**Subject: Drone that lands by the track and tests the rail by touch**

Hello,

We are a small firm that builds inspection equipment to order for rail maintenance contractors. They now send people onto the track to test rails electrically. We want a four-rotor battery drone that lands beside the track, reaches forward with a small arm and presses a measuring head on the rail. We expect to sell about 30 a year, each to a single customer.

The rail top stands 172 mm above the ground the drone lands on. Rail heads are 46 to 75 mm wide and may tilt by 6°. The drone may land 20 mm too near or too far and must still make contact. The head presses with 15 N, weighs at most 0.35 kg, and reads the rail's impedance from 10 kHz to 100 MHz. Rust at the contacts must not falsify the reading.

Take-off mass should be 6.2 kg and flight time 35 minutes. It works in rain (IP54) and in wind of 12 m/s, and survives a touchdown at 1 m/s. If the arm loses power while the drone stands, the head must stay 40 mm off the ground.

It travels ready to fly, in a van bay 1.15 m square. Our customers' chargers take 43.2 V lithium packs, which must be changed at the trackside without tools.

We aim at a making cost of €12,000 each, with the first year's tooling spread over those 30.

We assemble and wire in house, and have lathes, mills and a few printers. Suppliers nearby cast, mould, forge, weld, cut and bend sheet, lay up composites, print in plastic and metal, cut gears, wind springs, make circuit boards and coat.

Regards,
Head of Engineering

# The design

## What the rail and the van ask

The rail sets the arm and the van bay sets the outline. The cases that size parts are:

- 15 N up at the head, at full reach.
- Full thrust. The nose-heavy aircraft hovers on about 20 N from each front rotor and 15 N from each rear one. For gusts I allow 42 N, a little over twice the front share.
- A touchdown at 1 m/s on the skids.
- An arm without power.

## Layout choices

| Question | Chosen | Alternative | Why it loses |
|---|---|---|---|
| Elbow drive | In the nose, through a crank and rods | Servo at the elbow | The shoulder drive would carry the whole reach, 15 × 0.229 = 3.4 N·m, instead of 15 × 0.110 = 1.65. The servo's mass would also move further ahead |
| Arm without power | Two lifting springs | Brakes | A brake holds the head wherever it failed, even near the ground |
| Rotor arms | Fixed tubes | Folding arms | Fixed, the aircraft is 1,095 wide and 1,052 long with the arm out, so hinges would add mass and play for nothing |
| Frame sheet | 7075 aluminium | Carbon laminate | Even before windows are cut, the sheets hold only 0.25 dm³. Carbon saves at most 0.32 kg, and costs more in sheet and bonded inserts |
| Skin | Sintered nylon | Injection moulding | Eleven shells at about €6,000 a mould add €2,200 to each of the first 30 aircraft |

## A box between four rotors

Two 1.5 mm decks stand 52 apart, joined by side webs, spacers and leg posts. Batteries and computer lie inside. The power board and the flight controller stand on top, under a hatch.

The rotor tubes are carbon, 25 × 1. Two clamps, 32 apart, hold each root between the upper deck and a root plate. The front rotor axis stands 410 beyond the outer clamp's face: 42 × 410 / 435 mm³ = 40 MPa, which is low for woven carbon. A key pin at the root and a cross pin at the pod keep the motor upright.

Propellers are 460 mm. On 400 mm ones the aircraft would hover on 870 W, for only 32 minutes. About 40 W of that feeds the electronics. The rest falls as the diameter grows, at equal thrust and blade shape, while larger propellers and longer tubes add 0.06 kg, or 1.3% of power: 830 × 400 / 460 × 1.013 + 40 = 771 W.

Torque grows with the diameter. A 400 mm propeller takes 0.91 N·m at 42 N, so at 21 N a 460 mm one would take 0.91 × 460 / 400 × 21 / 42 = 0.52 N·m, and the motor holds 0.5. The front axes therefore stand 430 from the middle of their root clamps, which moves load to the rear pair and leaves 20 N and 0.5 N·m in front.

The rear pair stands closest, with its axes 486 apart, so the discs stay at least 26 clear of each other.

## An arm that reaches over 172 mm

The shoulder axis is 187 above the ground. The upper arm is 110 long and the forearm 100. The tips stand 30 ahead of the wrist and 67.5 below it. With the head level, the wrist can stand between 155 and 199 ahead of the shoulder on a 172 mm rail. That gives 44 mm of landing error. The near end is set by the wrist's 60° and the far end by the elbow's 24°.

| Axis | Needs | Drive gives, held / peak |
|---|---|---|
| Front rotor | 20 N hover | 42 N peak |
| Shoulder | 15 × 0.110 = 1.65 N·m | 4 / 8 |
| Elbow, at the crank | 15 × (0.100 + 0.030) = 1.95 N·m | 2 / 4 |
| Wrist | 15 × 0.030 = 0.45 N·m | 0.5 / 0.9 |

On the rail the arm's weight exceeds its springs' lift and helps to press, so these are upper values for a level rail. On one tilted by 6° the front tips press harder, which adds 8 mm to the wrist's lever. Less 0.07 for the head's weight, the wrist then needs 15 × 0.038 − 0.07 = 0.5 N·m. The elbow stays within its 2 N·m there, because the forearm stands at least 25° up on a 172 mm rail: 15 × (0.091 + 0.038) = 1.94 N·m. It has the same servo and gears as the shoulder, but is rated at half.

Both nose servos drive through 21:42 gears of module 1. At the servo's 4.1 N·m stall, the tooth force is 4.1 / 0.0105 = 390 N, and the root stress 390 / (4 × 1 × 0.33) = 295 MPa. That calls for 42CrMo4. Each pinion runs in a bearing on both sides of its teeth, so the servo gives torque only. At 8 N·m the 3 mm cross pin in the 8 mm shaft sees 1,000 N per shear plane, or 141 MPa.

## Four points on a rusty rail

Two tips feed current and two sense voltage, so contact resistance stays out of the reading. They are bought spring probes with hardened points, on a 31 mm square that fits a 46 mm head. On a rail tilted by 6° they differ by 31 × tan 6° = 3.3 mm. At 15 N they go in by 2 mm on average, so the deepest uses 3.6 of its 4 mm stroke.

The head slides 6 mm on two ball-bushed guides against a 2.4 N/mm spring. After 4.5 mm the spring gives 2.4 × 5.5 = 13 N, and the head's own weight brings it to about 15. The spring stands on a load cell, which reads the force.

## Materials and processes at 30 a year

| Pieces | Material | Process | What it asks of the shape |
|---|---|---|---|
| Decks, webs, root plate | 7075-T6 | Laser-cut | Flat; tabs locate, screws hold |
| Clamps, posts, brackets, pod sockets, motor mounts | 6061-T6 | Milled | Few set-ups; cross holes in jigs |
| Cheeks, gear covers, links, crank, forearm sides, head case | 6061-T6 | Milled | Bores that must agree are cut in one set-up |
| Gear shafts, pinions | 42CrMo4 | Turned, hobbed | Room for the hob to run out |
| Pivot shafts | Stainless 303 | Turned, ground | One plain diameter |
| Cross bars, collars, caps | 6061-T6 | Turned | Round, few chuckings |
| Shells, hatch, tray, mast, hood, skid tees | PA12 | Sintered | Thin walls; 0.2 to 0.4 play at joints |
| Contact foot, rod spacers | Acetal | Turned | Insulates the tips |
| Seals | EPDM, foam | Cut from sheet | Flat |

Motors, propellers, speed controllers, servos, packs, avionics, sensors, bearings, carbon tube and screws are bought.

## Rain, cables and packs

Roof seams lie on foam tape on a ledge, and most side seams are lapped. Air enters from below.

Power and signal cables run inside each rotor tube. The arm's cable passes under the shoulder and along the upper arm, with a free bow at the elbow. A second cable loops from the forearm to the head.

Two 259 Wh packs slide in from the tail onto floating sockets. A nylon latch holds each pack, and a padded door with a captive thumb screw backs it up. A key on the belly cuts all drives.

## Assembly and service

1. Build the lower deck with its posts, battery tray, webs and modules.
2. Build head, forearm and linkage, close them between the cheeks, and screw the arm to the deck through its bulkhead.
3. Add upper deck, boards and root clamps, then the lower shells, nose and tail.
4. Slide in the rotor arms and tighten the clamps.
5. Fit the landing gear, roof and hatch, then the packs, and the propellers last.

The side shells come off with the rotor arms in place, once the roof and the front leg brackets are off. The tail cowl needs the rear tubes and the rear leg brackets out first.

## Check against the brief

| Target | Verdict |
|---|---|
| 6.2 kg | Missed: estimated 7.1 kg, to be weighed. Carbon sheet would win back at most 0.32 of the 0.9 kg, so I ask the buyer whether 7.1 kg will do |
| 35 min | Not shown: 0.9 × 518 Wh / 771 W = 36 min, but the power is an estimate. It is to be measured on a rotor stand before release, and confirmed in flight; above 799 W, mass must come off |
| Bay 1.15 m square | Met: 1,095 × 1,052 |
| 172 mm rail, ±20 mm landing | Met: 44 mm window |
| 46 to 75 mm heads, 6° tilt | Met: tips span 33 mm, and the deepest uses 3.6 of its 4 mm stroke |
| 15 N | Met on a level rail: within held torque on every axis. Not shown on a rail tilted by 6°, which takes all of the wrist's 0.5 N·m, so the wrist needs a stronger servo |
| Head 0.35 kg | To be weighed; estimated 0.25 |
| 10 kHz to 100 MHz, rust | To be tested |
| Head 40 mm up without power | To be tested; estimated 53 with springs a tenth weak |
| Wind, IP54 | Not shown: to be tested once the front motors and the sealing are changed as below |
| 1 m/s touchdown | To be tested; estimated 150 MPa in the leg posts |
| 43.2 V packs, no tools | Met: 12 cells × 3.6 V = 43.2 V; latches and thumb screw work by hand |
| €12,000 | Not costed, and to be added up from suppliers' prices; served by sintered shells, aluminium sheet and bought drives |

These weak spots stay open:

- The front rotors carry 57% of the weight, and hover takes all of their motors' held torque. That leaves nothing for wind, so they need motors that hold more than 0.5 N·m.
- The hooks of the upper arm's spring have an estimated margin of only 1.2 over 100,000 readings, so the spring is a service part. A cycle test has to set when it is changed.
- Below the roof, IP54 rests on cased units and on varnished boards, but the varnish isn't in the model yet. Scanner, stereo camera, sonar and flow sensor must be bought in sealed versions.

These points hold up the release of the model below: take-off mass, until the buyer has agreed to it, and flight time, front motors, wrist servo, sealing and cost, until each is settled as above.

design.py (build123d, millimetres) builds the pieces and their assembly, and ends with product, the parts list, where each made piece names the folder of its shop programs. Its other words: bodies: what moves as one, the first standing still; joins: how the copies of a body hold; joints: a tree, each at 0 in the pose drawn; stops: copies that meet at the end of a range; loops: pins that close a linkage; couples: gears, screws, belts and cables; springs: their two ends; cables: drawn only; order: each copy with the way it comes from, and how far; show: about six seconds of the product at work; limbs: a latch, tab or flap that bends as part of its piece; yearly: how many are made in a year; spec: the ratings, loads, sizes and flows of such a product; drives: what moves each axis; tools: tool points with their payload; balances: it walks, flies, swims or balances. Part 1 of 5:

FILE: design.py
"""Rail inspection quadcopter with a contact arm. The nose points to -y; +x is the aircraft's left."""

import math
from functools import cache

from build123d import *


# ---------------------------------------------------------------- sizes

# Threads (ISO 261) and the drills for them
PITCH = {2: 0.4, 2.5: 0.45, 3: 0.5, 4: 0.7}
CLEAR = {2: 2.4, 2.5: 2.9, 3: 3.4, 4: 4.5}
CLOSE_M2 = 2.2
DRILL_POINT, JIG_DRILL_POINT, DIMPLE_D = 140, 118, 2
LEAD_IN = 0.3
CLINCH_HOLE = 4.2
PRESS, BEARING_FIT = 0.02, 0.006
PLAY, SLIP, SINTER_PLAY = 0.04, 0.02, 0.3
DOWEL_SLIP, BUSH_SEAT, SMALL_BUSH_SEAT = 3.02, 10, 6

# Frame
SHEET = 1.5
DECK_Z, BAY_H = 186, 52
TOP_Z = DECK_Z + BAY_H + SHEET
BAR = 8
SPACER_X, SPACER_BAR, SPACER_YS = 71, (10, 6), (-134, 12, 96, 167)  # the rear two stand beside the outer root clamps' screws
POST_X, POST_W, POST_PITCH = 74, 40, 14
POST_WINDOW = [(8, 11.5), (14, 35), (10, 42)]  # narrow beside the bracket, where a landing at 1 m/s asks 150 MPa
LOW_SCREW_Z, HIGH_SCREW_Z, POST_SHELL_PITCH = 199, 227, 31
WEB_X, WEB_HALF, WEB_TAB, WEB_TAB_YS = SPACER_X - (SPACER_BAR[0] + SHEET) / 2, 174, 14, (-158, -84, -38, 54, 132)
WEB_BAYS = [(-128, -86), (-82, -40), (-36, 6), (18, 52), (56, 90)]  # under the arms' roots and beside the front legs it has only round holes
BULKHEAD_Y, BULKHEAD_T, BULKHEAD_HALF, BULKHEAD_SCREW_X = -190, 6, 72, 46
BELLY_TAP_X, BELLY_NUT_X, BELLY_NUT_YS = 56, 69.5, (-104, 74)
NOSE_SCREW_ZS = (193, 205)
ARM_BASE = (60, 40)
ARM_BASE_Z = DECK_Z + BAY_H / 2
SPLASH_T, LANE, ARM_LANE, SERVO_LANE, CAMERA_LANE, CABLE_Z, ARM_CABLE_D = 2, 6.5, -15.5, 5, 45, 211, 3.6
PILLAR_YS, PILLAR_TOP = (-130, 32), 308

# Skin
HALF_W, WALL, SEAM = 80, 1.4, 0.3
NOSE_Y, HULL_END, TAIL_END = -282, 112, 216
# y, height of the side crease, height of the roof, half width of the roof
CROWN = [(114, 283, 295, 56), (88, 297, 312, 56), (38, 302, 321, 54), (-10, 302, 323, 53), (-60, 301, 323, 52),
         (-110, 298, 321, 51), (-160, 293, 317, 50), (-215, 278, 308, 46), (-255, 258, 295, 43), (-284, 244, 274, 40)]
CAMBER = 3
PLAN = [(HALF_W, HULL_END), (HALF_W, -182), (75, -218), (64, -263), (40, NOSE_Y), (0, NOSE_Y)]
CHIN_SIDE = [(64, -263, 225), (75, -218, 175), (48, -276, 222)]
CHIN = [(0, NOSE_Y, 227), (10, NOSE_Y, 227), (0, -232, 162)]
BROW = [(0, NOSE_Y, 270), (10, NOSE_Y, 270), (0, -276, 280)]
SILL = [(HALF_W, HULL_END, 190), (HALF_W, -205, 177), (75, HULL_END, 185)]
KEEL = [(0, HULL_END, 185), (10, HULL_END, 185), (0, -205, 172)]
PANEL_Y, NOSE_SEAM_Y = 20, -150
ROOF_LINE = [(HULL_END + 9, 257), (95, 257), (95, 272, 12), (82, 285, 12), (32, 285, 12), (PANEL_Y, 272, 12), (PANEL_Y, 222),
             (-200, 212, 5), (-290, 340), (HULL_END + 9, 340)]
HATCH_LINE = [(44, 291), (NOSE_SEAM_Y, 280), (NOSE_SEAM_Y, 345), (44, 345)]
LEDGE, LEDGE_T, SEAL_GAP, SEAL_W, SEAL_T = 5, 1.2, 1.45, 4, 2  # seams that face the sky lie on foam tape
LAP, LAP_T, LAP_ROOT = 3, 1, 2.5
BROW_END, HOOP_FOOT, NOSE_DRAIN = -201, 243, (26, -278.5)
ROOF_DIMPLES, NOSE_DIMPLE, TAIL_DIMPLE, STRIP_DIMPLE_YS = [(50, -168), (50, -180)], (65, -259, 232), (190, 203), (-122, -114, -84)
MOUTH_HALF, MOUTH_TOP = 47, 225
LIGHT_BAR, LIGHT_Z = (68, 5.5), 243
TAIL_BOTTOM, TAIL_KNEE, TAIL_TOP, TAIL_BEVEL, TAIL_LID_HALF, TAIL_LID_END = 178, 254, 283, 8, 70, 196
TAIL_LID_SCREWS, TAIL_LID_RIBS = [(0, 134), (50, 141), (-50, 141), (28, 186), (-28, 186)], (55, 119.5, 182.5)
BELLY_HALF, BELLY_Z, BELLY_FRONT, BELLY_END, BELLY_BAND, BELLY_LIP = 74.6, 149, -228, 104, (67, 82), 155.5
BLISTER_D = 40
MAST_Y, MAST_Z, MAST_H, MAST_PCD, MAST_SEAT_T, MAST_BORE, SCANNER_FOOT = -64, 325, 20, 20, 5.5, 13, 27
SEAL_WASHER, SEAL_SPOT = (3.2, 7, 0.5), 7.5  # under each screw that faces the sky
FITTING_Z, FITTING_YS = 323, (-88, -138)
STUB_AT, KEY_AT, KEY_SEAT = (92, 170), (-42, 171), 3.5

# Rotor arms: middle of the root clamps, heading from +x, slope, distance to the rotor's axis.
FRONT_ARM = (41, 105, -50, 4, 430)
REAR_ARM = (40, 166, 31, -4, 237)  # the blades pass the hull at 12
DIHEDRAL = 4
TUBE_D, TUBE_WALL, TUBE_ROOT = 25, 1, -21
CLAMP_T, CLAMP_W, CLAMP_H, CLAMP_SPAN, CLAMP_PITCH, SLIT = 8, 39, 34, 32, 32, 1
ROOT_SLIT_Z, CLAMP_LEAD_IN = 1, 0.8
KEY_L, TUBE_PIN_AT, TUBE_PIN_L, TUBE_PIN_HOLE = 8, 14, 28, 3.05
ROOT_Z = TOP_Z + CLAMP_H / 2
ROOT_PLATE_Z = TOP_Z + CLAMP_H
FRONT_BLISTER, REAR_BLISTER = 86, 59
COLLAR_D, COLLAR_L = 36, 13
GROMMET_T, GROMMET_INSET, ROTOR_CABLES = 3, (28, 24), ((4, 4.2), (-4.5, 2.5))  # power and signal cable: height over the axis, diameter

# Pod: heights from the tube's axis
POD_D, POD_BOTTOM, POD_TOP = 68, -20, 21
MOUNT_Z, MOUNT_T, MOUNT_FACE, MOUNT_POST_T = 16.5, 3, 12, 4
SOCKET_L, SOCKET_D, SOCKET_LIP, WING_PITCH, WING_L, EAR_Z, EAR_L, EAR_W = 40, 28.5, 2, 36, 8, 17, 11, 10
SOCKET_THROAT, SOCKET_SLIT, MOUNT_BORE, MOUNT_SINK = 22, 16, 12, 1.66
ESC_SIZE, ESC_Z, ESC_PITCH, POD_VENT, POD_VENT_R = (34, 22, 12), -27.5, 28, (9, 3.6), 27.5
MOTOR_PCD, RIM_PITCH, LEAD_Y, LEAD_XS = 25, 52, 18.5, (-3.4, -0.3, 2.8)
CAGE_SCREW_R, CAGE_SCREW_ANGLES, CAGE_FLOOR, CAGE_SEAM_ANGLES = 29, (135, -135), -35, (60, 105, 165, -60, -105, -165)
POD_DIMPLE_ANGLE, POD_DIMPLE_ZS, POD_SEAM_ANGLE = 115, (1, -12), 46
LENS_D, LENS_WALL, LENS_Z, LENS_H = 16, 2, -47, 14
BELL_TOP, PROP_PLATE_D, PROP_PLATE_T, PROP_HUB_T, PROP_PITCH, PROP_D = 46, 28, 4, 7, 12, 460
PROP_PILOT = 4.05
BLADE_ANGLES = (30, 40, 74, 44)
# radius, chord, thickness, blade angle, rise
BLADE = [(11, 12, 4.4, 8, 0), (24, 15, 4, 18, 0), (52, 32, 3.7, 22, 0.6), (86, 41, 3.2, 16, 1.1), (132, 37, 2.5, 11, 1.7),
         (184, 26, 1.8, 8, 2.9), (218, 16, 1.4, 7, 3.4), (PROP_D / 2, 7, 0.9, 6, 3.4)]

# Landing gear
SKID_X, SKID_Z, SKID_L, SPLAY = 188, 13, 408, 26  # the rubber caps stand 1 under the tees
FRONT_LEG_Y, REAR_LEG_Y = LEG_YS = (-162, 142)
LEG_D, LEG_FROM, LEG_TO = 18, 11, 209
TEE_D, TEE_L, TEE_TOP, RING_L = 24, 48, 36, 2.5
LEG_BLOCK, LEG_BLOCK_FROM, LEG_BLOCK_TO, LEG_BOLT_AT, LEG_SIGHT_AT = 22, 182, 213, 202, 188
BRACKET_Z, BRACKET_PITCH, BRACKET_HALF, BRACKET_SEAT = 193, 31, 20, 87
BRACKET_PAD, BRACKET_SPOT = (DECK_Z + 1, 205), 8
TEE_LEG_SCREW, TEE_SKID_SCREW, TEE_EAR, TEE_PLAY = (14, 30), (14, 18), 11, 0.2
TEE_SLIT = 3.4  # the widest bore on the thinnest tube closes it by 3 at the ears' tips

# Batteries and avionics
BATTERY, BATTERY_X, BATTERY_Y, BATTERY_Z = (56, 220, 46), 33, 13, 187.5  # twelve 21700 cells, 2 by 2 by 3, and their board along one side
BATTERY_END, BATTERY_TOP = BATTERY_Y + BATTERY[1], BATTERY_Z + BATTERY[2]
BATTERY_PLAY, BATTERY_LIP, RAIL_T, RAIL_H = 0.4, 3, 2, 7
TRAY_FEET = [(55, 4.5), (-55, 4.5)]
TRAY_SCREWS, TRAY_END, DOOR_Z, DOOR_NUT_Y = [*TRAY_FEET, (0, 34), (0, 196)], TAIL_END - 2, 210, 210
KEEPER_HALF, KEEPER_Z, KEEPER_T = 16, BATTERY_TOP + BATTERY_PLAY, 2.6
LATCH_XS, LATCH_T, LATCH_ROOT, LATCH_Y, LATCH_HOOK, LATCH_END = (6, 16), 2.2, 200, 224, 2.2, 232  # a leaf that latches each battery
BATTERY_STEP, BATTERY_GRIP = (12, 5), 28
PLUG, PLUG_Z, PLUG_PITCH, PLUG_SINK, PLUG_FLOAT, PLUG_TAPER = (18, 7, 6), 203, 33, 1.8, 0.5, 1
DOOR_PAD, DOOR_PAD_AT, DOOR_BACK = (24, 16, 3), (20, 204), BATTERY_END + 2  # the door squeezes its pads to 2
DOOR_ROOM, DOOR_FLANGE, DOOR_GASKET_T, DOOR_GAP = (62.5, 183, 240), 4.5, 2, 1.4
DOOR_SEAT, DOOR_SCREW_L, DOOR_THREAD, DOOR_WASHER, TETHER_YS, TETHER_D = DOOR_BACK + 4, 35, 9, (4.3, 9, 0.5), (208, 228), 1.5
VENT_Y, VENT_MESH = 164, (122, 74, 0.3)
POWER_BOARD, POWER_Y, POWER_HOLES, STANDOFF_H, BOARD_T = (122, 90), -18, (112, 74), 8, 1.6
POWER_PLUGS = {"left battery": (35.5, 3), "right battery": (-35.5, 3), "left front": (9, 34), "right front": (-9, 34), "left rear": (27, 34),
               "right rear": (-27, 34), "key": (-32, -39), "lamp": (-17, -39), "arm": (-5, -39), "servos": (14, -38), "computer": (32, -38), "controller": (-56, -18)}
CONTROLLER_SIZE, COMPUTER_SIZE, MODULE_SIZE = (62, 42, 18), (76, 56, 22), (46, 34, 14)
CONTROLLER_Y, DAMPERS, DAMPER_H = -104, (48, 28), 6
COMPUTER_AT, MODEM_AT, RADIO_AT = (0, -128), (-32, -48), (32, -48)
COMPUTER_PITCH, MODULE_PITCH = 60, 28
GNSS_YS = (-164, 86)
CAMERA_Y, SONAR_Y, FLOW_Y, CAMERA_PITCH, CAMERA_BASE, SENSOR_PITCH = -140, -10, 40, 84, 60, 28
TOOL_CAMERA, TOOL_CAMERA_AT, TOOL_CAMERA_DIP = (12, 22), (37, -250, 223), 10

# Contact arm: X forward, Y up, Z to the aircraft's right
SHOULDER_AT = (0, -270, 187)
UPPER_L, FORE_L, CRANK_L = 110, 100, 30
UPPER_ANGLE, FORE_ANGLE = -42, 5
SHOULDER_RANGE, ELBOW_RANGE, WRIST_RANGE = (-80, 25), (24, 124), (-60, 45)  # the level head meets a 172 mm rail over 44 mm of reach
MODULE, WHEEL_TEETH, PINION_TEETH, GEAR_W, BACKLASH = 1, 42, 21, 4, 0.08
CENTRES, SERVO_ANGLE = MODULE * (WHEEL_TEETH + PINION_TEETH) / 2, 152  # the right servo lies over the left one
CHEEK_Z, CHEEK_T, CASE_FLOOR, GEAR_Z, CASE_TOP, CASE_R, PINION_CASE_R = 30, 2.5, 35, 35.5, 40.1, 24, 15
CASE_WALL, CASE_WELL, WHEEL_RECESS, PINION_SPOT = 1.4, 35, (35, 2.5), (4, 2.2)
HUB_BEARING, STUB_BEARING, BEARING_W, HUB_LIP, STUB_LIP = (17, 23), (4, 9), 4, 21, 7.5  # 6703 and 684: bore and outside
COVER_SCREW, COVER_DOWEL, COVER_DOWEL_D, COVER_T, COVER_DIMPLE = (24, 14), (18.6, 17), 2.5, 1.5, (18.5, 158)
SERVO_CASE, SERVO_NOSE, SERVO_FACE, SERVO_BOSS, SERVO_SPOT = (46.5, 28.5, 34), 11.25, 23, 8.5, (5.2, 3.5)  # case of the XM430 class
SERVO_HOLES = [(32, -11), (32, 11)]
HORN_D, HORN_H, HORN_PCD, HORN_BOSS = 20.5, 2, 16, (8, 2)  # its horn
SPIGOT_D, SPIGOT_PCD, SPIGOT_TOP, ADAPTER_T, ADAPTER_NOTCH = 14, 9, 33, 2.5, 4.2
FOOT_X = SHOULDER_AT[1] - BULKHEAD_Y
STOP_AT, ANCHOR_AT = (-9.5, -31), (-64, 46)
SHOULDER_BEARING, ELBOW_BEARING, BEARING_LIP, GREASE_SPOT = 16, 13, 13.5, 8
SHAFT_D, PIN_D, LINK_PIN_Z, LINK_PIN_L, LINK_PIN_ANGLE, CRANK_PIN_Z, PIN_LEAD_IN = 8, 3, 23.5, 20, 60, 8, 0.5
LINK_Z, LINK_T, LINK_HUB_R, IDLE_HUB_R, LINK_TIE, LINK_SPOT, ELBOW_SPOT, ELBOW_WASHER = 20.5, 6, 12, 10, (40, 0), 6.2, 9.5, (3.2, 9, 0.8)
LINK_TIE_D, CABLE_DROP, ROD_SPACER = 7, 6.5, (6.2, 9, 7.6)
SPRING_HORN, SPRING_HORN_ANGLE, SPRING_EYE_FROM, SPRING_EYE_T = 24, 97, 17, 2
POST_AT, POST_EYE, POST_D, POST_THREAD = (8, 8), 11.5, 4, 6  # the crank's spring post
RETURN_Z, CRANK_SPRING_Z, HOOK_SEAT, HOOK_W, HOOK_HOLE = -25, -15.8, 4.6, 1.4, 2.5
HOOK_ZS = (CHEEK_Z + RETURN_Z, CHEEK_Z + CRANK_SPRING_Z)
CRANK_HALF, ROD_ZS, ROD_T, PIVOT_D, PIVOT_L = 20, (-13, 0, 13), 5, 6, 47
CRANK_SLOT_X, ROD_SLOT, ROD_EYE = CRANK_L - 10, ROD_T + 0.4, 8
HOOD_SCREW = (15, 6.5)
FORE_Z, FORE_T, FORE_HALF_H = 17, 3, 17
FORE_SCREWS, FORE_SPOT = [(FORE_L - 14.5, 12), (FORE_L - 31, -11)], (8, 0.8)
KNUCKLE_D, KNUCKLE_SPIGOT, KNUCKLE_BORE, ELBOW_CAP_D, CAP_SEAT = 17, 15.5, 11, 33, PIVOT_L / 2 - FORE_Z - FORE_T
CAP_DIMPLE, CORE_X, CORE_OUTLET = (13.5, -55), 46, (58, 9)
TURRET_X, TURRET_D, TURRET_H, TURRET_SPIGOT, TURRET_POCKET, TURRET_DISH, TURRET_GROOVE = 72, 21, 17, 16, (13, 13), (10, 1.5), ((9, 10), 18.4)
WRIST_FACE, WRIST_HORN_PITCH, WRIST_SERVO_HOLES = 11, 10.4, [(-20, -6), (-20, 6)]
CLEVIS_Z, CLEVIS_T, BRIDGE_X, BRIDGE_T, BRIDGE_BOTTOM, ROLL_Y, CLEVIS_SPOT = 13.5, 3, 23, 8, -12.2, -4, 4
ROLL_D, ROLL_L, ROLL_SEAT, LUG_L, LUG_HALF, LUG_PLAY, YOKE_T, YOKE_ROOF = 5, 16, 7, 10, 8, 0.15, 3, 4
YOKE_FROM = BRIDGE_X + BRIDGE_T
YOKE_END = YOKE_FROM + LUG_L + 2 * LUG_PLAY + YOKE_T

# Head: X forward, Z up from the top of the lid
HEAD_X, PLATE_TOP, PLATE_T, FLOAT = 30, -14.5, 6, 6  # far enough ahead of the wrist to stay level under a raised forearm
HEAD_L, HEAD_W, HEAD_CORNER, HEAD_H = 58, 80, (14, 19), 27
LID_T, GASKET_T, GASKET_SQUEEZE, HEAD_WALL = 3, 0.5, 0.1, 2
HEAD_GASKET_T, HEAD_GASKET_SQUEEZE = 1, 0.2  # EPDM of 40 Shore A, soft enough to seal out to the lid's ends
RIM_Z = -LID_T - HEAD_GASKET_T + HEAD_GASKET_SQUEEZE
PLATE_SIZE, PLATE_CORNER, PLATE_FLUTE, PLATE_DIMPLE_X = (40, 60), (8, 10), (37, 54, 10.4), -9
GUIDE_PITCH, GUIDE_D, GUIDE_PILOT, GUIDE_DEPTH, TOWER_D, TOWER_H = 48, 4, 6, 13.5, 11, 13
GUIDE_BUSH = (8, 12)  # linear ball bush LM4UU
FLOAT_SPRING_D, FLOAT_SPIGOT, PLATE_POCKET, WELL_D = 8, 6, 4, 9
CELL_D, CELL_T, CELL_TOP, CELL_HUB, CELL_PCD, CELL_SEAL, GLAND_DEPTH = 25, 4.5, -6.5, 2, 19, (11.5, 1), 0.8
LID_SCREWS, RF_HOLES, RF_Z, RF_PLUG, CELL_PLUG = (48, 28), (26, 54), -20, (-5, -29.5), (0, 30.5)
FOOT_D, FOOT_T, FOOT_RECESS, FOOT_PITCH, TIP_PITCH = 56, 7, (30, 4), 22, 31
LUG_BEVEL, LID_BEVEL, LID_SPOT = 3.5, 2, 5
TIP_D, TIP_FLANGE, TIP_OUT, TIP_STROKE, TIP_STUD = 2, (11, 2), 5, 4, 10
TIP_SOCKET_D, TIP_SOCKET_L, TIP_SEAL_HOLE, TIP_WIRE_D = 5.5, 12, 7.5, 1.6
HEAD_PLUG_AT, HEAD_PLUG_HOLE, HEAD_PLUG_W, HEAD_PLUG_SEAL, HEAD_LAMP_W = (-5.5, -13), 8.2, 12, (8, 1), 15
HEAD_RIB, HEAD_RIB_Z, HEAD_DIMPLES = (13, 7, 3), -6.8, ((9, -8), (0, -23))

X, Y, Z = Vector(1, 0, 0), Vector(0, 1, 0), Vector(0, 0, 1)
SIDES = (1, -1)
CUT, COMMON = Mode.SUBTRACT, Mode.INTERSECT
ON_FLOOR = (Align.CENTER, Align.CENTER, Align.MIN)


# ---------------------------------------------------------------- features


def polar(r, angle):
    return r * math.cos(math.radians(angle)), r * math.sin(math.radians(angle))


def grid(across, along):
    return [(i * across / 2, j * along / 2) for i in SIDES for j in SIDES]


def mirrored(half):
    """A whole outline from its half at +x."""
    return [*half, *((-p[0], *p[1:]) for p in half[::-1] if p[0])]


def face_of(points, r=0):
    """A polygon; r, or a point's third number, rounds its corners."""
    turn = sum(a[0] * b[1] - a[1] * b[0] for a, b in zip(points, [*points[1:], points[0]]))
    face = Face(Wire.make_polygon([p[:2] for p in (points if turn > 0 else points[::-1])]))
    for p in points:
        if radius := p[2] if len(p) > 2 else r:
            face = face.fillet_2d(radius, [min(face.vertices(), key=lambda v: math.dist((v.X, v.Y), p[:2]))])
    return face


def outline(points, r=0, mode=Mode.ADD):
    add(face_of(points, r), mode=mode)


def discs(points, d, mode=Mode.ADD):
    with Locations(*points):
        Circle(d / 2, mode=mode)


def window(x0, y0, x1, y1, r=3, mode=CUT):
    outline([(x0, y0), (x1, y0), (x1, y1), (x0, y1)], r, mode)


def lever(a, ra, b, rb):
    """Two eyes and the web between their tangents."""
    heading = math.degrees(math.atan2(b[1] - a[1], b[0] - a[0]))
    spread = math.degrees(math.acos((ra - rb) / math.dist(a, b)))
    on = lambda c, r, angle: Vector(c) + Vector(polar(r, heading + angle))
    a0, a1, b0, b1 = on(a, ra, spread), on(a, ra, -spread), on(b, rb, -spread), on(b, rb, spread)
    add(Face(Wire([Edge.make_three_point_arc(a0, on(a, ra, 180), a1), Edge.make_line(a1, b0),
                   Edge.make_three_point_arc(b0, on(b, rb, 0), b1), Edge.make_line(b1, a0)])))


def blend(sketch, r):
    """Rounds the inside corners of a sketch, as the cutter leaves them."""
    face, corners = sketch.face(), []
    for v in face.outer_wire().vertices():
        around = sum(face.is_inside(Vector(v) + Vector(polar(0.2, a))) for a in range(3, 360, 15))
        if around > 13:
            corners.append(v)
    fillet(corners, r)


def spun(profile):
    """A body of revolution about Z from (radius, z) points."""
    return Solid.revolve(Plane.XZ * face_of(profile), 360, Axis.Z)


def turned(profile, at=(0, 0, 0), way=Z, mode=Mode.ADD):
    add(Plane(at, z_dir=way) * spun(profile), mode=mode)


def boss(at, way, d, length, mode=Mode.ADD):
    add(Solid.make_cylinder(d / 2, length, Plane(at, z_dir=way)), mode=mode)


def bore(at, way, d, depth):
    boss(at, way, d, depth, CUT)


def block(x0, x1, y0, y1, z0, z1, mode=Mode.ADD):
    low = (min(x0, x1), min(y0, y1), min(z0, z1))
    add(Solid.make_box(abs(x1 - x0), abs(y1 - y0), abs(z1 - z0), Plane(low)), mode=mode)


def seat(at, way, d, depth, lead_in=LEAD_IN):
    """A fitting bore with a lead-in chamfer."""
    turned([(0, 0), (d / 2 + lead_in, 0), (d / 2, lead_in), (d / 2, depth), (0, depth)], at, way, CUT)


def point_length(d):
    return d / 2 / math.tan(math.radians(DRILL_POINT / 2))


def pilot_depth(d, depth):
    return depth + 2 * PITCH[d]


def tapped(at, way, d, depth):
    """A blind thread, with its tap drill running on below it."""
    core, end = d - PITCH[d], pilot_depth(d, depth)
    turned([(0, 0), (d / 2, 0), (d / 2, depth), (core / 2, depth), (core / 2, end), (0, end + point_length(core))], at, way, CUT)


def dowel_hole(at, way, d, depth):
    """A blind reamed hole, with its drill running on below it."""
    core, end = round(d - 0.2, 1), depth + 0.6
    turned([(0, 0), (d / 2 + LEAD_IN, 0), (d / 2, LEAD_IN), (d / 2, depth), (core / 2, depth), (core / 2, end), (0, end + point_length(core))], at, way, CUT)


def dimple(at, way, depth=0.5):
    """A shallow blind hole that ends in the drill's point."""
    r = DIMPLE_D / 2
    turned([(0, -1), (r, -1), (r, depth), (0, depth + r / math.tan(math.radians(JIG_DRILL_POINT / 2)))], at, way, CUT)


def gear_face(teeth):
    """Involute teeth, 20 degrees, with a tooth on +X."""
    pitch_r, angle = MODULE * teeth / 2, math.radians(20)
    base, tip, root = pitch_r * math.cos(angle), pitch_r + MODULE, pitch_r - 1.25 * MODULE
    involute = lambda r: math.tan(a := math.acos(min(base / r, 1))) - a
    half = lambda r: math.degrees((math.pi * MODULE / 2 - BACKLASH) / (2 * pitch_r) + involute(pitch_r) - involute(r))
    radii = [root + (tip - root) * k / 4 for k in range(5)]
    edges = []
    for k in range(teeth):
        mid, step = 360 * k / teeth, 360 / teeth
        rise, fall = [polar(r, mid - half(r)) for r in radii], [polar(r, mid + half(r)) for r in radii[::-1]]
        edges += [Edge.make_spline([Vector(p) for p in rise]), Edge.make_three_point_arc(rise[-1], polar(tip, mid), fall[0]),
                  Edge.make_spline([Vector(p) for p in fall]),
                  Edge.make_three_point_arc(fall[-1], polar(root, mid + step / 2), polar(root, mid + step - half(root)))]
    return Face(Wire(edges))


def spot(place, *xyz):
    return (place * Pos(*xyz)).position


def way_of(place, way=Z):
    return spot(place, *Vector(way)) - place.position


def facing(at, way):
    return Plane(at, z_dir=way).location


# ---------------------------------------------------------------- skeleton


def rotor_arm(side, x, y, heading, slope, reach):
    """Frames of one rotor arm: level at its root, along its tube, and upright at its pod; and the tube's length."""
    root = Pos(side * x, y, ROOT_Z) * Rot(0, 0, heading if side > 0 else 180 - heading)
    run = reach - MOUNT_FACE
    pod = root * Pos(reach, 0, run * math.tan(math.radians(slope))) * Rot(0, 0, 180)
    return root, root * Rot(0, -slope, 0), pod, run / math.cos(math.radians(slope)) - SOCKET_LIP - TUBE_ROOT


# left front, right front, left rear, right rear
ROOTS, TUBES, PODS, TUBE_LENGTHS = zip(*(rotor_arm(side, *arm) for arm in (FRONT_ARM, REAR_ARM) for side in SIDES))
CLAMPS = [root * Rot(0 if k < 2 else 180, 0, 0) * Rot(0, turn, 0) * Pos(CLAMP_SPAN / 2, 0, 0) for k, root in enumerate(ROOTS) for turn in (0, 180)]
CLAMP_SCREWS = [tuple(spot(c, 0, side * CLAMP_PITCH / 2, 0))[:2] for c in CLAMPS for side in SIDES]

LEG_AXIS = Pos(SKID_X, 0, SKID_Z) * Rot(0, -SPLAY, 0)
LEG_STATIONS = [Pos(0, y, 0) * Rot(0, 0, turn) for turn in (0, 180) for y in LEG_YS]
SPACER_FACE = SPACER_X + SPACER_BAR[0] / 2
WEB_SCREWS = [(y, z) for y in SPACER_YS for z in (LOW_SCREW_Z, HIGH_SCREW_Z)]
SPACER_SPOTS = [(side * SPACER_X, y) for side in SIDES for y in SPACER_YS]
POST_SCREWS = [(side * POST_X, y + end * POST_PITCH / 2) for side in SIDES for y in LEG_YS for end in SIDES]
BULKHEAD_SCREWS = [(side * BULKHEAD_SCREW_X, BULKHEAD_Y + BULKHEAD_T / 2) for side in SIDES]
BELLY_NUTS = [(side * BELLY_NUT_X, y) for side in SIDES for y in BELLY_NUT_YS]
BELLY_TAPS = [(side * BELLY_TAP_X, BULKHEAD_Y + BULKHEAD_T / 2) for side in SIDES]
BELLY_SCREWS = [*BELLY_TAPS, *BELLY_NUTS]
STANDOFFS = [(x, POWER_Y + y) for x, y in grid(*POWER_HOLES)]
COMPUTER_SCREWS = [(COMPUTER_AT[0] + side * COMPUTER_PITCH / 2, COMPUTER_AT[1]) for side in SIDES]
MODULE_SCREWS = [(x + side * MODULE_PITCH / 2, y) for x, y in (MODEM_AT, RADIO_AT) for side in SIDES]
SENSOR_SCREWS = [(side * pitch / 2, y) for y, pitch in ((CAMERA_Y, CAMERA_PITCH), (SONAR_Y, SENSOR_PITCH), (FLOW_Y, SENSOR_PITCH)) for side in SIDES]
PLUG_SCREW_XS = [side * BATTERY_X + end * PLUG_PITCH / 2 for side in SIDES for end in SIDES]
MAST_SCREWS = [polar(MAST_PCD / 2, a) for a in (90, 210, 330)]
MOTOR_SCREWS = [polar(MOTOR_PCD / 2, a) for a in range(45, 360, 90)]
ESC_SCREWS = [(side * ESC_PITCH / 2, 0) for side in SIDES]
GUIDES = [(0, side * GUIDE_PITCH / 2) for side in SIDES]
HORN_SCREWS = [polar(HORN_PCD / 2, a) for a in range(45, 360, 90)]
SPIGOT_SCREWS = [polar(SPIGOT_PCD / 2, a) for a in range(0, 360, 90)]
COVER_SCREWS, COVER_DOWELS = ([(u, side * v) for side in SIDES] for u, v in (COVER_SCREW, COVER_DOWEL))
CELL_SCREWS = [polar(CELL_PCD / 2, a) for a in (0, 120, 240)]
FOOT_SCREWS = [(0, side * FOOT_PITCH / 2) for side in SIDES]
TIPS = grid(TIP_PITCH, TIP_PITCH)

TOOL_VIEW = Pos(*TOOL_CAMERA_AT) * Rot(90 + TOOL_CAMERA_DIP, 0, 0)
SHOULDER = Plane(SHOULDER_AT, x_dir=-Y, z_dir=-X).location
UPPER = SHOULDER * Rot(0, 0, UPPER_ANGLE)
CRANK = SHOULDER * Rot(0, 0, FORE_ANGLE)
ROD = CRANK * Pos(CRANK_L, 0, 0) * Rot(0, 0, UPPER_ANGLE - FORE_ANGLE)
FORE = UPPER * Pos(UPPER_L, 0, 0) * Rot(0, 0, FORE_ANGLE - UPPER_ANGLE)
WRIST = FORE * Pos(FORE_L, 0, 0) * Rot(0, 0, -FORE_ANGLE)
PLATE = WRIST * Pos(HEAD_X, PLATE_TOP - PLATE_T, 0) * Rot(-90, 0, 0)
HEAD = PLATE * Pos(0, 0, -FLOAT)
SERVO_AXIS = Rot(0, 0, SERVO_ANGLE)
SERVO_PLACE = Pos(*polar(CENTRES, SERVO_ANGLE), SERVO_FACE) * Rot(0, 0, 180)
ROLL_AT = (YOKE_FROM + LUG_PLAY - HEAD_X, 0, ROLL_Y - PLATE_TOP + PLATE_T)
LAMP_CORNER = Plane((HEAD_L / 2 - HEAD_CORNER[0] / 2, -HEAD_W / 2 + HEAD_CORNER[1] / 2, 0), x_dir=(HEAD_CORNER[0], HEAD_CORNER[1], 0),
                    z_dir=(HEAD_CORNER[1], -HEAD_CORNER[0], 0))


# ---------------------------------------------------------------- skin


def facet(points, inset):
    """The plane of a facet, looking out of the hull, moved in by inset."""
    a, b, c = map(Vector, points)
    out = (b - a).cross(c - a).normalized()
    out *= math.copysign(1, out.dot(a - Vector(0, -80, 240)))
    return Plane(a - out * inset, z_dir=out)


@cache
def hull(inset=0.0):
    """The fuselage from nose to tail cowl: a lofted roof over flat facets."""
    sections = []
    for k, (y, crease, roof, half) in enumerate(CROWN):
        before, after = CROWN[max(k - 1, 0)], CROWN[min(k + 1, len(CROWN) - 1)]
        along, across = (after[2] - before[2]) / (after[0] - before[0]), (roof - CAMBER - crease) / (HALF_W - half)
        top, edge = roof - inset * math.hypot(1, along), roof - CAMBER - inset * math.hypot(1, along, across / 2)
        wide, eave = HALF_W + 6, crease - 6 * across - inset * math.hypot(1, along, across)
        corners = [(-half, y, edge), (-wide, y, eave), (-wide, y, 150), (wide, y, 150), (wide, y, eave), (half, y, edge)]
        sections.append(Wire([*(Edge.make_line(a, b) for a, b in zip(corners, corners[1:])), Edge.make_three_point_arc(corners[-1], (0, y, top), corners[0])]))
    body = Solid.make_loft(sections)
    walls = [[(*a, 0), (*b, 0), (*a, 10)] for a, b in zip(PLAN, PLAN[1:])]
    paired = [[(side * x, y, z) for x, y, z in points] for points in (*walls[:-1], CHIN_SIDE, SILL) for side in SIDES]
    for points in (*paired, walls[-1], BROW, CHIN, KEEL, [(0, HULL_END, 0), (10, HULL_END, 0), (0, HULL_END, 10)]):
        body = body.split(facet(points, inset), Keep.BOTTOM)
    return body


def across(points, gap=0.0, half=130):
    """A side view's outline drawn right through the aircraft, grown by gap."""
    face = face_of(points)
    if gap:
        face = Face(face.outer_wire().offset_2d(gap, kind=Kind.INTERSECTION))
    return Solid.extrude(Plane.YZ.offset(-half) * face, X * 2 * half)


def lengthwise(points, y0, y1):
    return Solid.extrude(Plane.XZ.offset(-y0) * face_of(points), Y * (y1 - y0))


def tail_section(inset):
    lean = inset * 0.42
    return mirrored([(HALF_W - 6 - lean, TAIL_BOTTOM + inset), (HALF_W - inset, TAIL_BOTTOM + 5 + lean),
                     (HALF_W - inset, TAIL_TOP - TAIL_BEVEL - lean), (HALF_W - TAIL_BEVEL - lean, TAIL_TOP - inset)])


@cache
def skin():
    """The hull's wall, open to the belly tray and to the tail."""
    with BuildPart() as wall:
        add(hull())
        add(hull(WALL), mode=CUT)
        with BuildSketch(Plane.XY.offset(160)):
            outline(mirrored([(BELLY_HALF + 0.6, HULL_END + 5), (BELLY_HALF + 0.6, -180), (69.6, -214), (54, -226)]))
        extrude(amount=30, mode=CUT)
        add(lengthwise(tail_section(WALL), HULL_END - 4, HULL_END + 4), mode=CUT)
    return wall.part


def shell_boss(side, y, z, reach, d=3):
    """A screw's boss from the side wall in to the frame."""
    boss((side * (HALF_W - 1), y, z), X * -side, 8, HALF_W - 1 - reach)
    bore((side * (HALF_W + 1), y, z), X * -side, CLEAR[d], 12)


def blister(tube, end, hollow):
    """The fairing through which a rotor tube leaves the side wall; it stays out of the hull's hollow."""
    start, way = spot(tube, 0, 0, 0), way_of(tube, X)
    add(Solid.make_cylinder(BLISTER_D / 2, end, Plane(start, z_dir=way)) - hollow)
    bore(start, way, BLISTER_D - 2 * WALL, end - WALL)
    bore(start, way, TUBE_D + 1.5, end + 1)


def bracket_window(side, y):
    block(side * (POST_X + 3), side * (HALF_W + 1), y - BRACKET_HALF - SEAM, y + BRACKET_HALF + SEAM, BRACKET_PAD[0] - SEAM, BRACKET_PAD[1] + SEAM, CUT)


def along_seam(line, outer, inner, shallow, deep):
    """A strip along a panel's edge: between two offsets of its outline, and between two depths under the skin."""
    return (hull(shallow) & across(line, outer)) - hull(deep) - across(line, inner)


def ledge(line):
    """The web and the shelf that reach under a panel's edge."""
    shelf = WALL + SEAL_GAP
    return along_seam(line, 2.5, 0.5, WALL - 0.5, shelf + 0.5), along_seam(line, 2, -LEDGE, shelf, shelf + LEDGE_T)


def seal_tape(line):
    return along_seam(line, SEAL_W + 0.3 - LEDGE, 0.3 - LEDGE, WALL + SEAL_GAP - SEAL_T, WALL + SEAL_GAP)


def ahead_of(y):
    return across([(NOSE_Y - 5, 150), (y, 150), (y, 340), (NOSE_Y - 5, 340)])


def tongue(side, strip, panel):
    """A strip that lies behind the side wall, and is fast to it within a panel."""
    inside = HALF_W - WALL - SEAM
    slab = lambda x0, x1: lengthwise([(side * x, z) for x, z in ((x0, 150), (x1, 150), (x1, 340), (x0, 340))], NOSE_Y, TAIL_END)
    add(strip & slab(inside - LAP_T, inside))
    add(strip & panel & slab(inside - LAP_T, HALF_W - 1))


def make_upper_shell():
    with BuildPart() as shell:
        add(skin())
        add(across(ROOF_LINE), mode=COMMON)
        add(across(HATCH_LINE), mode=CUT)
        # Ledge for the hatch's seal
        for strip in ledge(HATCH_LINE):
            add(strip)
        for side in SIDES:
            shell_boss(side, SPACER_YS[1], HIGH_SCREW_Z, SPACER_FACE)
            shell_boss(side, FRONT_LEG_Y - POST_SHELL_PITCH / 2, HIGH_SCREW_Z, POST_X + BAR / 2)
            # Panel line below the hatch, and two marks on the brow
            block(side * (HALF_W - 0.4), side * (HALF_W + 1), NOSE_SEAM_Y - 0.3, NOSE_SEAM_Y + 0.3, 200, HATCH_LINE[1][1] + 1, CUT)
            for x, y in ROOF_DIMPLES:
                at, out = max(hull().find_intersection_points(Axis((side * x, y, 0), Z)), key=lambda hit: hit[0].Z)
                bore(at + out, -out, 2.5, 1.4)
    return shell.part


def hatch_seal():
    return seal_tape(HATCH_LINE)


def brow_seal():
    return seal_tape(ROOF_LINE) & ahead_of(BROW_END - 1)


def make_hatch():
    with BuildPart() as hatch:
        add(skin())
        add(across(HATCH_LINE, -SEAM), mode=COMMON)
        # Seats for the scanner's mast and the fitting
        boss((0, MAST_Y, MAST_Z), -Z, 40, MAST_SEAT_T)
        with BuildSketch(Plane.XY.offset(FITTING_Z)):
            window(-7, FITTING_YS[1] - 2, 7, MAST_Y - 10, 3, Mode.ADD)
        extrude(amount=-5)
        for y in PILLAR_YS:
            boss((0, y, PILLAR_TOP), Z, 11, 12)
            bore((0, y, PILLAR_TOP), Z, CLEAR[3], 30)
        bore((0, PILLAR_YS[1], PILLAR_TOP + 6), Z, SEAL_SPOT, 20)
        bore((0, FITTING_YS[0] - 6, FITTING_Z), -Z, 4.3, 3)
        bore((0, MAST_Y, MAST_Z), -Z, 12, 8)
        for x, y in MAST_SCREWS:
            bore((x, MAST_Y + y, MAST_Z), -Z, CLEAR[2.5], 8)
    return hatch.part


def make_hatch_fitting():
    with BuildPart() as fitting:
        with BuildSketch():
            lever((0, PILLAR_YS[0]), 7, (0, FITTING_YS[0] - 5), 4.5)
        extrude(amount=2.5)
        turned([(0, 1), (6.4, 1), (6.4, 4), (5.4, 5), (0, 5)], (0, PILLAR_YS[0], 0))
        boss((0, FITTING_YS[0] - 6, 0), -Z, 4, 2.5)
        bore((0, PILLAR_YS[0], 0), Z, CLEAR[3], 5)
        bore((0, PILLAR_YS[0], 0), Z, SEAL_SPOT, SEAL_WASHER[2])
        bore((0, PILLAR_YS[0], 2.5), Z, SEAL_SPOT, 3)
    return fitting.part


def make_scanner_mast():
    with BuildPart() as mast:
        turned([(MAST_BORE / 2, 0), (19.5, 0), (19.5, 3), (17.8, 4.5), (15.2, MAST_H - 1), (14.2, MAST_H), (MAST_BORE / 2, MAST_H)])
        for x, y in MAST_SCREWS:
            bore((x, y, 0), Z, CLEAR[2.5], MAST_H)
    return mast.part


def make_mast_gasket():
    with BuildPart() as gasket:
        with BuildSketch():
            Circle(SCANNER_FOOT / 2)
            Circle(MAST_BORE / 2, mode=CUT)
            discs(MAST_SCREWS, CLEAR[2.5], CUT)
        extrude(amount=GASKET_T)
    return gasket.part


def side_panel(side, y0, y1):
    """The room that a panel takes under the roof, between two upright seams."""
    return lengthwise([(side * x, z) for x, z in ((60, 150), (130, 150), (130, 300), (60, 300))], y0, y1) - across(ROOF_LINE, SEAM)


def under_roof(y0, y1):
    return (across(ROOF_LINE, LAP_ROOT) - across(ROOF_LINE, -LAP)) & across([(y0, 150), (y1, 150), (y1, 300), (y0, 300)])


def side_shell(side):
    """It ends ahead of the rotor tube, and so comes off with the arms in place."""
    panel = side_panel(side, NOSE_SEAM_Y + SEAM, PANEL_Y)
    with BuildPart() as shell:
        add(skin())
        add(panel, mode=COMMON)
        tongue(side, under_roof(FRONT_LEG_Y + POST_W / 2 + 1, SPACER_YS[1] - 5), panel)
        for y in SPACER_YS[:2]:
            shell_boss(side, y, LOW_SCREW_Z, SPACER_FACE)
        bracket_window(side, FRONT_LEG_Y)
    return shell.part


def make_left_shell():
    return side_shell(1)


def make_right_shell():
    return side_shell(-1)


def root_panel(side):
    panel = side_panel(side, PANEL_Y + SEAM, HULL_END + 5)
    upright = lambda y0, y1, top: across([(y0, DECK_Z + 5), (y1, DECK_Z + 5), (y1, top), (y0, top)])
    with BuildPart() as shell:
        add(skin())
        add(panel, mode=COMMON)
        tongue(side, under_roof(PANEL_Y - LAP, HULL_END - LEDGE - 1) + upright(PANEL_Y - LAP, PANEL_Y + LAP_ROOT, HIGH_SCREW_Z), panel)
        tongue(side, upright(HULL_END - LAP_ROOT, HULL_END + LAP, TOP_Z - SHEET - 1), ahead_of(HULL_END))
        blister(TUBES[0 if side > 0 else 1], FRONT_BLISTER, Pos(0, 0, ROOT_Z) * Box(2 * HALF_W - 2, 400, 200, mode=Mode.PRIVATE))
        for z in (LOW_SCREW_Z, HIGH_SCREW_Z):
            shell_boss(side, SPACER_YS[2], z, SPACER_FACE)
        block(side * SPACER_X, side * (SPACER_FACE + SEAM), SPACER_YS[2] - 3.5, SPACER_YS[2] + 3.5, DECK_Z - 3, DECK_Z + 3, CUT)
        # A service port that is only outlined
        with BuildSketch(Plane.YZ.offset(side * HALF_W)):
            window(54, 194, 67, 212, 2, Mode.ADD)
            window(55.2, 195.2, 65.8, 210.8, 1)
        extrude(amount=-side * 0.6, mode=CUT)
    return shell.part


def make_left_root_panel():
    return root_panel(1)


def make_right_root_panel():
    return root_panel(-1)


def make_nose():
    mouth = lambda grow: lengthwise(mirrored([(MOUTH_HALF + grow, 140), (MOUTH_HALF + grow, MOUTH_TOP - 5 + grow / 2), (MOUTH_HALF - 5 + grow / 2, MOUTH_TOP + grow)]), NOSE_Y - 5, -215)
    with BuildPart() as nose:
        add(skin())
        add((hull(0.8) & mouth(3.2)) - hull(7))
        block(-130, 130, NOSE_Y - 5, NOSE_SEAM_Y, 150, 340, COMMON)
        add(across(ROOF_LINE, SEAM), mode=CUT)
        add(mouth(0), mode=CUT)
        add(mouth(1.6) - hull(1.2), mode=CUT)  # the mouth's rim stands back from the chin
        # Ledge for the brow's seal
        for strip in ledge(ROOF_LINE):
            add(strip & ahead_of(BROW_END))
        # Roof of the arm's well, which keeps rain from the upper deck, and its drains
        under = [(NOSE_Y, MOUTH_TOP + 3.5), (-218, TOP_Z + 0.4), (BULKHEAD_Y - 1, TOP_Z + 0.4)]
        roof = across([*under, *((y, z + 1.2) for y, z in under[::-1])])
        add((roof & hull(0.8)) - across(ROOF_LINE, SEAM))
        add(roof & hull(WALL + SEAL_GAP + 0.5))
        add(roof & hull(WALL + 0.6) & across(ROOF_LINE, -LEDGE - 1))
        for side in SIDES:
            bore((side * NOSE_DRAIN[0], NOSE_DRAIN[1], MOUTH_TOP - 1), Z, 3, 8)
        # Ring that carries the tool camera under that roof
        d, length = TOOL_CAMERA
        x, y, z = TOOL_CAMERA_AT
        boss(spot(TOOL_VIEW, 0, 0, 1), way_of(TOOL_VIEW), d + 3, length / 2)
        add(Pos(x, 0, 0) * across([(y - 2, z), (y - 11, z), (y - 11, z + 9.8), (y - 2, z + 11.4)], half=2))
        bore(TOOL_CAMERA_AT, way_of(TOOL_VIEW), d + SINTER_PLAY, length)
        with BuildSketch(Plane.XZ.offset(-NOSE_Y - 1)):
            with Locations((0, LIGHT_Z)):
                SlotOverall(LIGHT_BAR[0] + 6, LIGHT_BAR[1] + 6)
        extrude(amount=-3)
        for depth, grow in ((2.5, 0.4), (5, -2)):
            with BuildSketch(Plane.XZ.offset(-NOSE_Y)):
                with Locations((0, LIGHT_Z)):
                    SlotOverall(LIGHT_BAR[0] + grow, LIGHT_BAR[1] + grow)
            extrude(amount=-depth, mode=CUT)
        for side in SIDES:
            bracket_window(side, FRONT_LEG_Y)
            bore((side * (NOSE_DIMPLE[0] + 1), *NOSE_DIMPLE[1:]), X * -side, 2.5, 1.5)
            for z in NOSE_SCREW_ZS:
                at = (side * BULKHEAD_HALF, BULKHEAD_Y + BULKHEAD_T / 2, z)
                boss(at, X * side, 9, 6.4)
                bore(at, X * side, CLEAR[3], 10)
                bore(Vector(at) + X * side * 4, X * side, 6.2, 6)
    return nose.part


def make_light_bar():
    with BuildPart() as lens:
        with BuildSketch():
            SlotOverall(*LIGHT_BAR)
        extrude(amount=3)
    return lens.part


@cache
def tail(inset=0.0):
    """The tail over the batteries and the rear arm roots."""
    end = TAIL_END - inset
    side_view = [(HULL_END + SEAM - 5 * bool(inset), 170), (end, 170), (end, TAIL_KNEE - inset * 0.3), (TAIL_LID_END - 1 - inset * 1.2, 290), (HULL_END + SEAM - 5 * bool(inset), 290)]
    return lengthwise(tail_section(inset), HULL_END - 5, TAIL_END + 5) & across(side_view)


def hoop(shallow, deep, y0, y1):
    """A band over the tail's section, above the upper deck and between two depths under the skin."""
    band = lengthwise(tail_section(shallow), y0, y1) - lengthwise(tail_section(deep), y0, y1)
    return band.split(Plane.XY.offset(HOOP_FOOT), Keep.TOP)


def tail_seal():
    return hoop(WALL + SEAL_GAP - SEAL_T, WALL + SEAL_GAP, HULL_END - SEAL_W, HULL_END)


def lid_outline(inset, mode=Mode.ADD):
    window(inset - TAIL_LID_HALF, HULL_END + inset, TAIL_LID_HALF - inset, TAIL_LID_END - inset, 0, mode)


def lid_seal():
    with BuildPart() as tape:
        with BuildSketch(Plane.XY.offset(TAIL_TOP - WALL - SEAL_GAP)):
            lid_outline(LEDGE - SEAL_W - 0.3)
            lid_outline(LEDGE - 0.3, CUT)
        extrude(amount=SEAL_T)
    return tape.part

def make_tail_cowl():
    shelf = WALL + SEAL_GAP
    low = TAIL_TOP - shelf - LEDGE_T
    with BuildPart() as cowl:
        add(tail())
        add(tail(WALL), mode=CUT)
        # A hoop reaches under the roof's rear edge, and a ledge under the lid; both carry foam tape
        add(hoop(WALL - 0.5, shelf + 0.5, HULL_END + SEAM, HULL_END + LAP_ROOT))
        add(hoop(shelf, shelf + LEDGE_T, HULL_END - LEDGE, HULL_END + LAP_ROOT))
        add(tail(0.5) & across([(HULL_END + SEAM, low), (TAIL_LID_END + 2, low), (TAIL_LID_END + 2, TAIL_TOP), (HULL_END + SEAM, TAIL_TOP)], half=TAIL_LID_HALF + 2))
        for inset, floor in ((0, TAIL_TOP - shelf), (LEDGE, low - 1)):
            with BuildSketch(Plane.XY.offset(floor)):
                window(inset - TAIL_LID_HALF, HULL_END + (inset or -1), TAIL_LID_HALF - inset, TAIL_LID_END - inset, 0, Mode.ADD)
            extrude(amount=10, mode=CUT)
        block(-LATCH_XS[1] - 1, LATCH_XS[1] + 1, TAIL_END - 5, TAIL_END + 1, BATTERY_TOP, DOOR_ROOM[2] - 0.2, CUT)
        block(-DOOR_ROOM[0], DOOR_ROOM[0], TAIL_END - 5, TAIL_END + 1, BATTERY_Z - 1, BATTERY_TOP + 1, CUT)
        bore((0, TETHER_YS[0], TAIL_BOTTOM), Z, TETHER_D + 0.5, WALL)
        for side, tube in zip(SIDES, TUBES[2:]):
            blister(tube, REAR_BLISTER, tail(1))
            bracket_window(side, REAR_LEG_Y)
            bore((side * HALF_W, *TAIL_DIMPLE), X * -side, 4, 0.4)
            for end in SIDES:
                shell_boss(side, REAR_LEG_Y + end * POST_SHELL_PITCH / 2, HIGH_SCREW_Z, POST_X + BAR / 2)
        # Cooling slots in the floor
        with BuildSketch(Plane.XY.offset(TAIL_BOTTOM)):
            with Locations((0, VENT_Y)), GridLocations(64, 12, 2, 6):
                SlotOverall(50, 5)
        extrude(amount=WALL, mode=CUT)
    return cowl.part


def make_tail_lid():
    """Its bosses seat on the root plate, which sets the seal's squeeze, and ribs carry that out to the rim."""
    (half, front, rear), seat_z = TAIL_LID_RIBS, ROOT_PLATE_Z + SHEET
    with BuildPart() as lid:
        with BuildSketch(Plane.XY.offset(TAIL_TOP)):
            lid_outline(SEAM)
        extrude(amount=-WALL)
        with BuildSketch(Plane.XY.offset(seat_z + 0.5)):
            window(-half - 0.6, front - 0.6, half + 0.6, rear + 0.6, 2, Mode.ADD)
            for side in SIDES:
                window(side * 0.6, front + 0.6, side * (half - 0.6), rear - 0.6, 1)
        extrude(amount=TAIL_TOP - seat_z - 1)
        for x, y in TAIL_LID_SCREWS:
            boss((x, y, seat_z), Z, 9.4, TAIL_TOP - seat_z - 0.5)
            bore((x, y, seat_z), Z, CLEAR[3], TAIL_TOP - seat_z)
    return lid.part


def door_outline(grow, mode=Mode.ADD):
    half, low, high = DOOR_ROOM
    window(-half - grow, low - grow, half + grow, high + grow, 2 + grow, mode)


def make_battery_door():
    """A tub over the batteries' ends. Its boss seats on the tray's post, which sets the squeeze of gasket and pads."""
    rim = TAIL_END + DOOR_GAP
    with BuildPart() as door:
        with BuildSketch(Plane.XZ.offset(-rim)):
            door_outline(DOOR_FLANGE)
        extrude(amount=-2)
        with BuildSketch(Plane.XZ.offset(-rim)):
            door_outline(WALL)
        extrude(amount=rim - DOOR_BACK - WALL)
        with BuildSketch(Plane.XZ.offset(-rim)):
            door_outline(0)
        extrude(amount=rim - DOOR_BACK, mode=CUT)
        for z in (DOOR_Z - 6, DOOR_Z + 6):
            block(8 - DOOR_ROOM[0], DOOR_ROOM[0] - 8, DOOR_BACK + 1, DOOR_SEAT - 0.2, z - 0.8, z + 0.8)
        boss((0, DOOR_BACK, DOOR_Z), Y, 16, DOOR_SEAT - DOOR_BACK)
        boss((0, TRAY_END, DOOR_Z), Y, 8.6, DOOR_SEAT - TRAY_END)
        bore((0, TRAY_END, DOOR_Z), Y, CLEAR[4], DOOR_SEAT - TRAY_END)
        bore((0, DOOR_SEAT, DOOR_Z), -Y, 5, 6.5)
        bore((0, TETHER_YS[1], DOOR_ROOM[1]), -Z, TETHER_D + 0.5, WALL)
    return door.part


def make_door_gasket():
    with BuildPart() as gasket:
        with BuildSketch():
            door_outline(DOOR_FLANGE)
            door_outline(0, CUT)
        extrude(amount=DOOR_GASKET_T)
    return gasket.part


def belly(inset):
    """The belly tray's body: upright sides over a chamfered floor."""
    def plan(z, draw):
        half = BELLY_HALF - inset - draw
        rear, front = BELLY_END - inset - draw, BELLY_FRONT + inset + draw * 0.5
        return Pos(0, 0, z) * face_of(mirrored([(half - 10, rear), (half, rear - 6), (half, -180), (half - 6, front + 15), (half - 22, front)]), 4).outer_wire()
    knee = BELLY_Z + 10 + inset * 0.4
    return Solid.make_loft([plan(BELLY_Z + inset, 10 - inset * 0.6), plan(knee, 0), plan(DECK_Z - SHEET - 2 + inset, 0)], ruled=True)
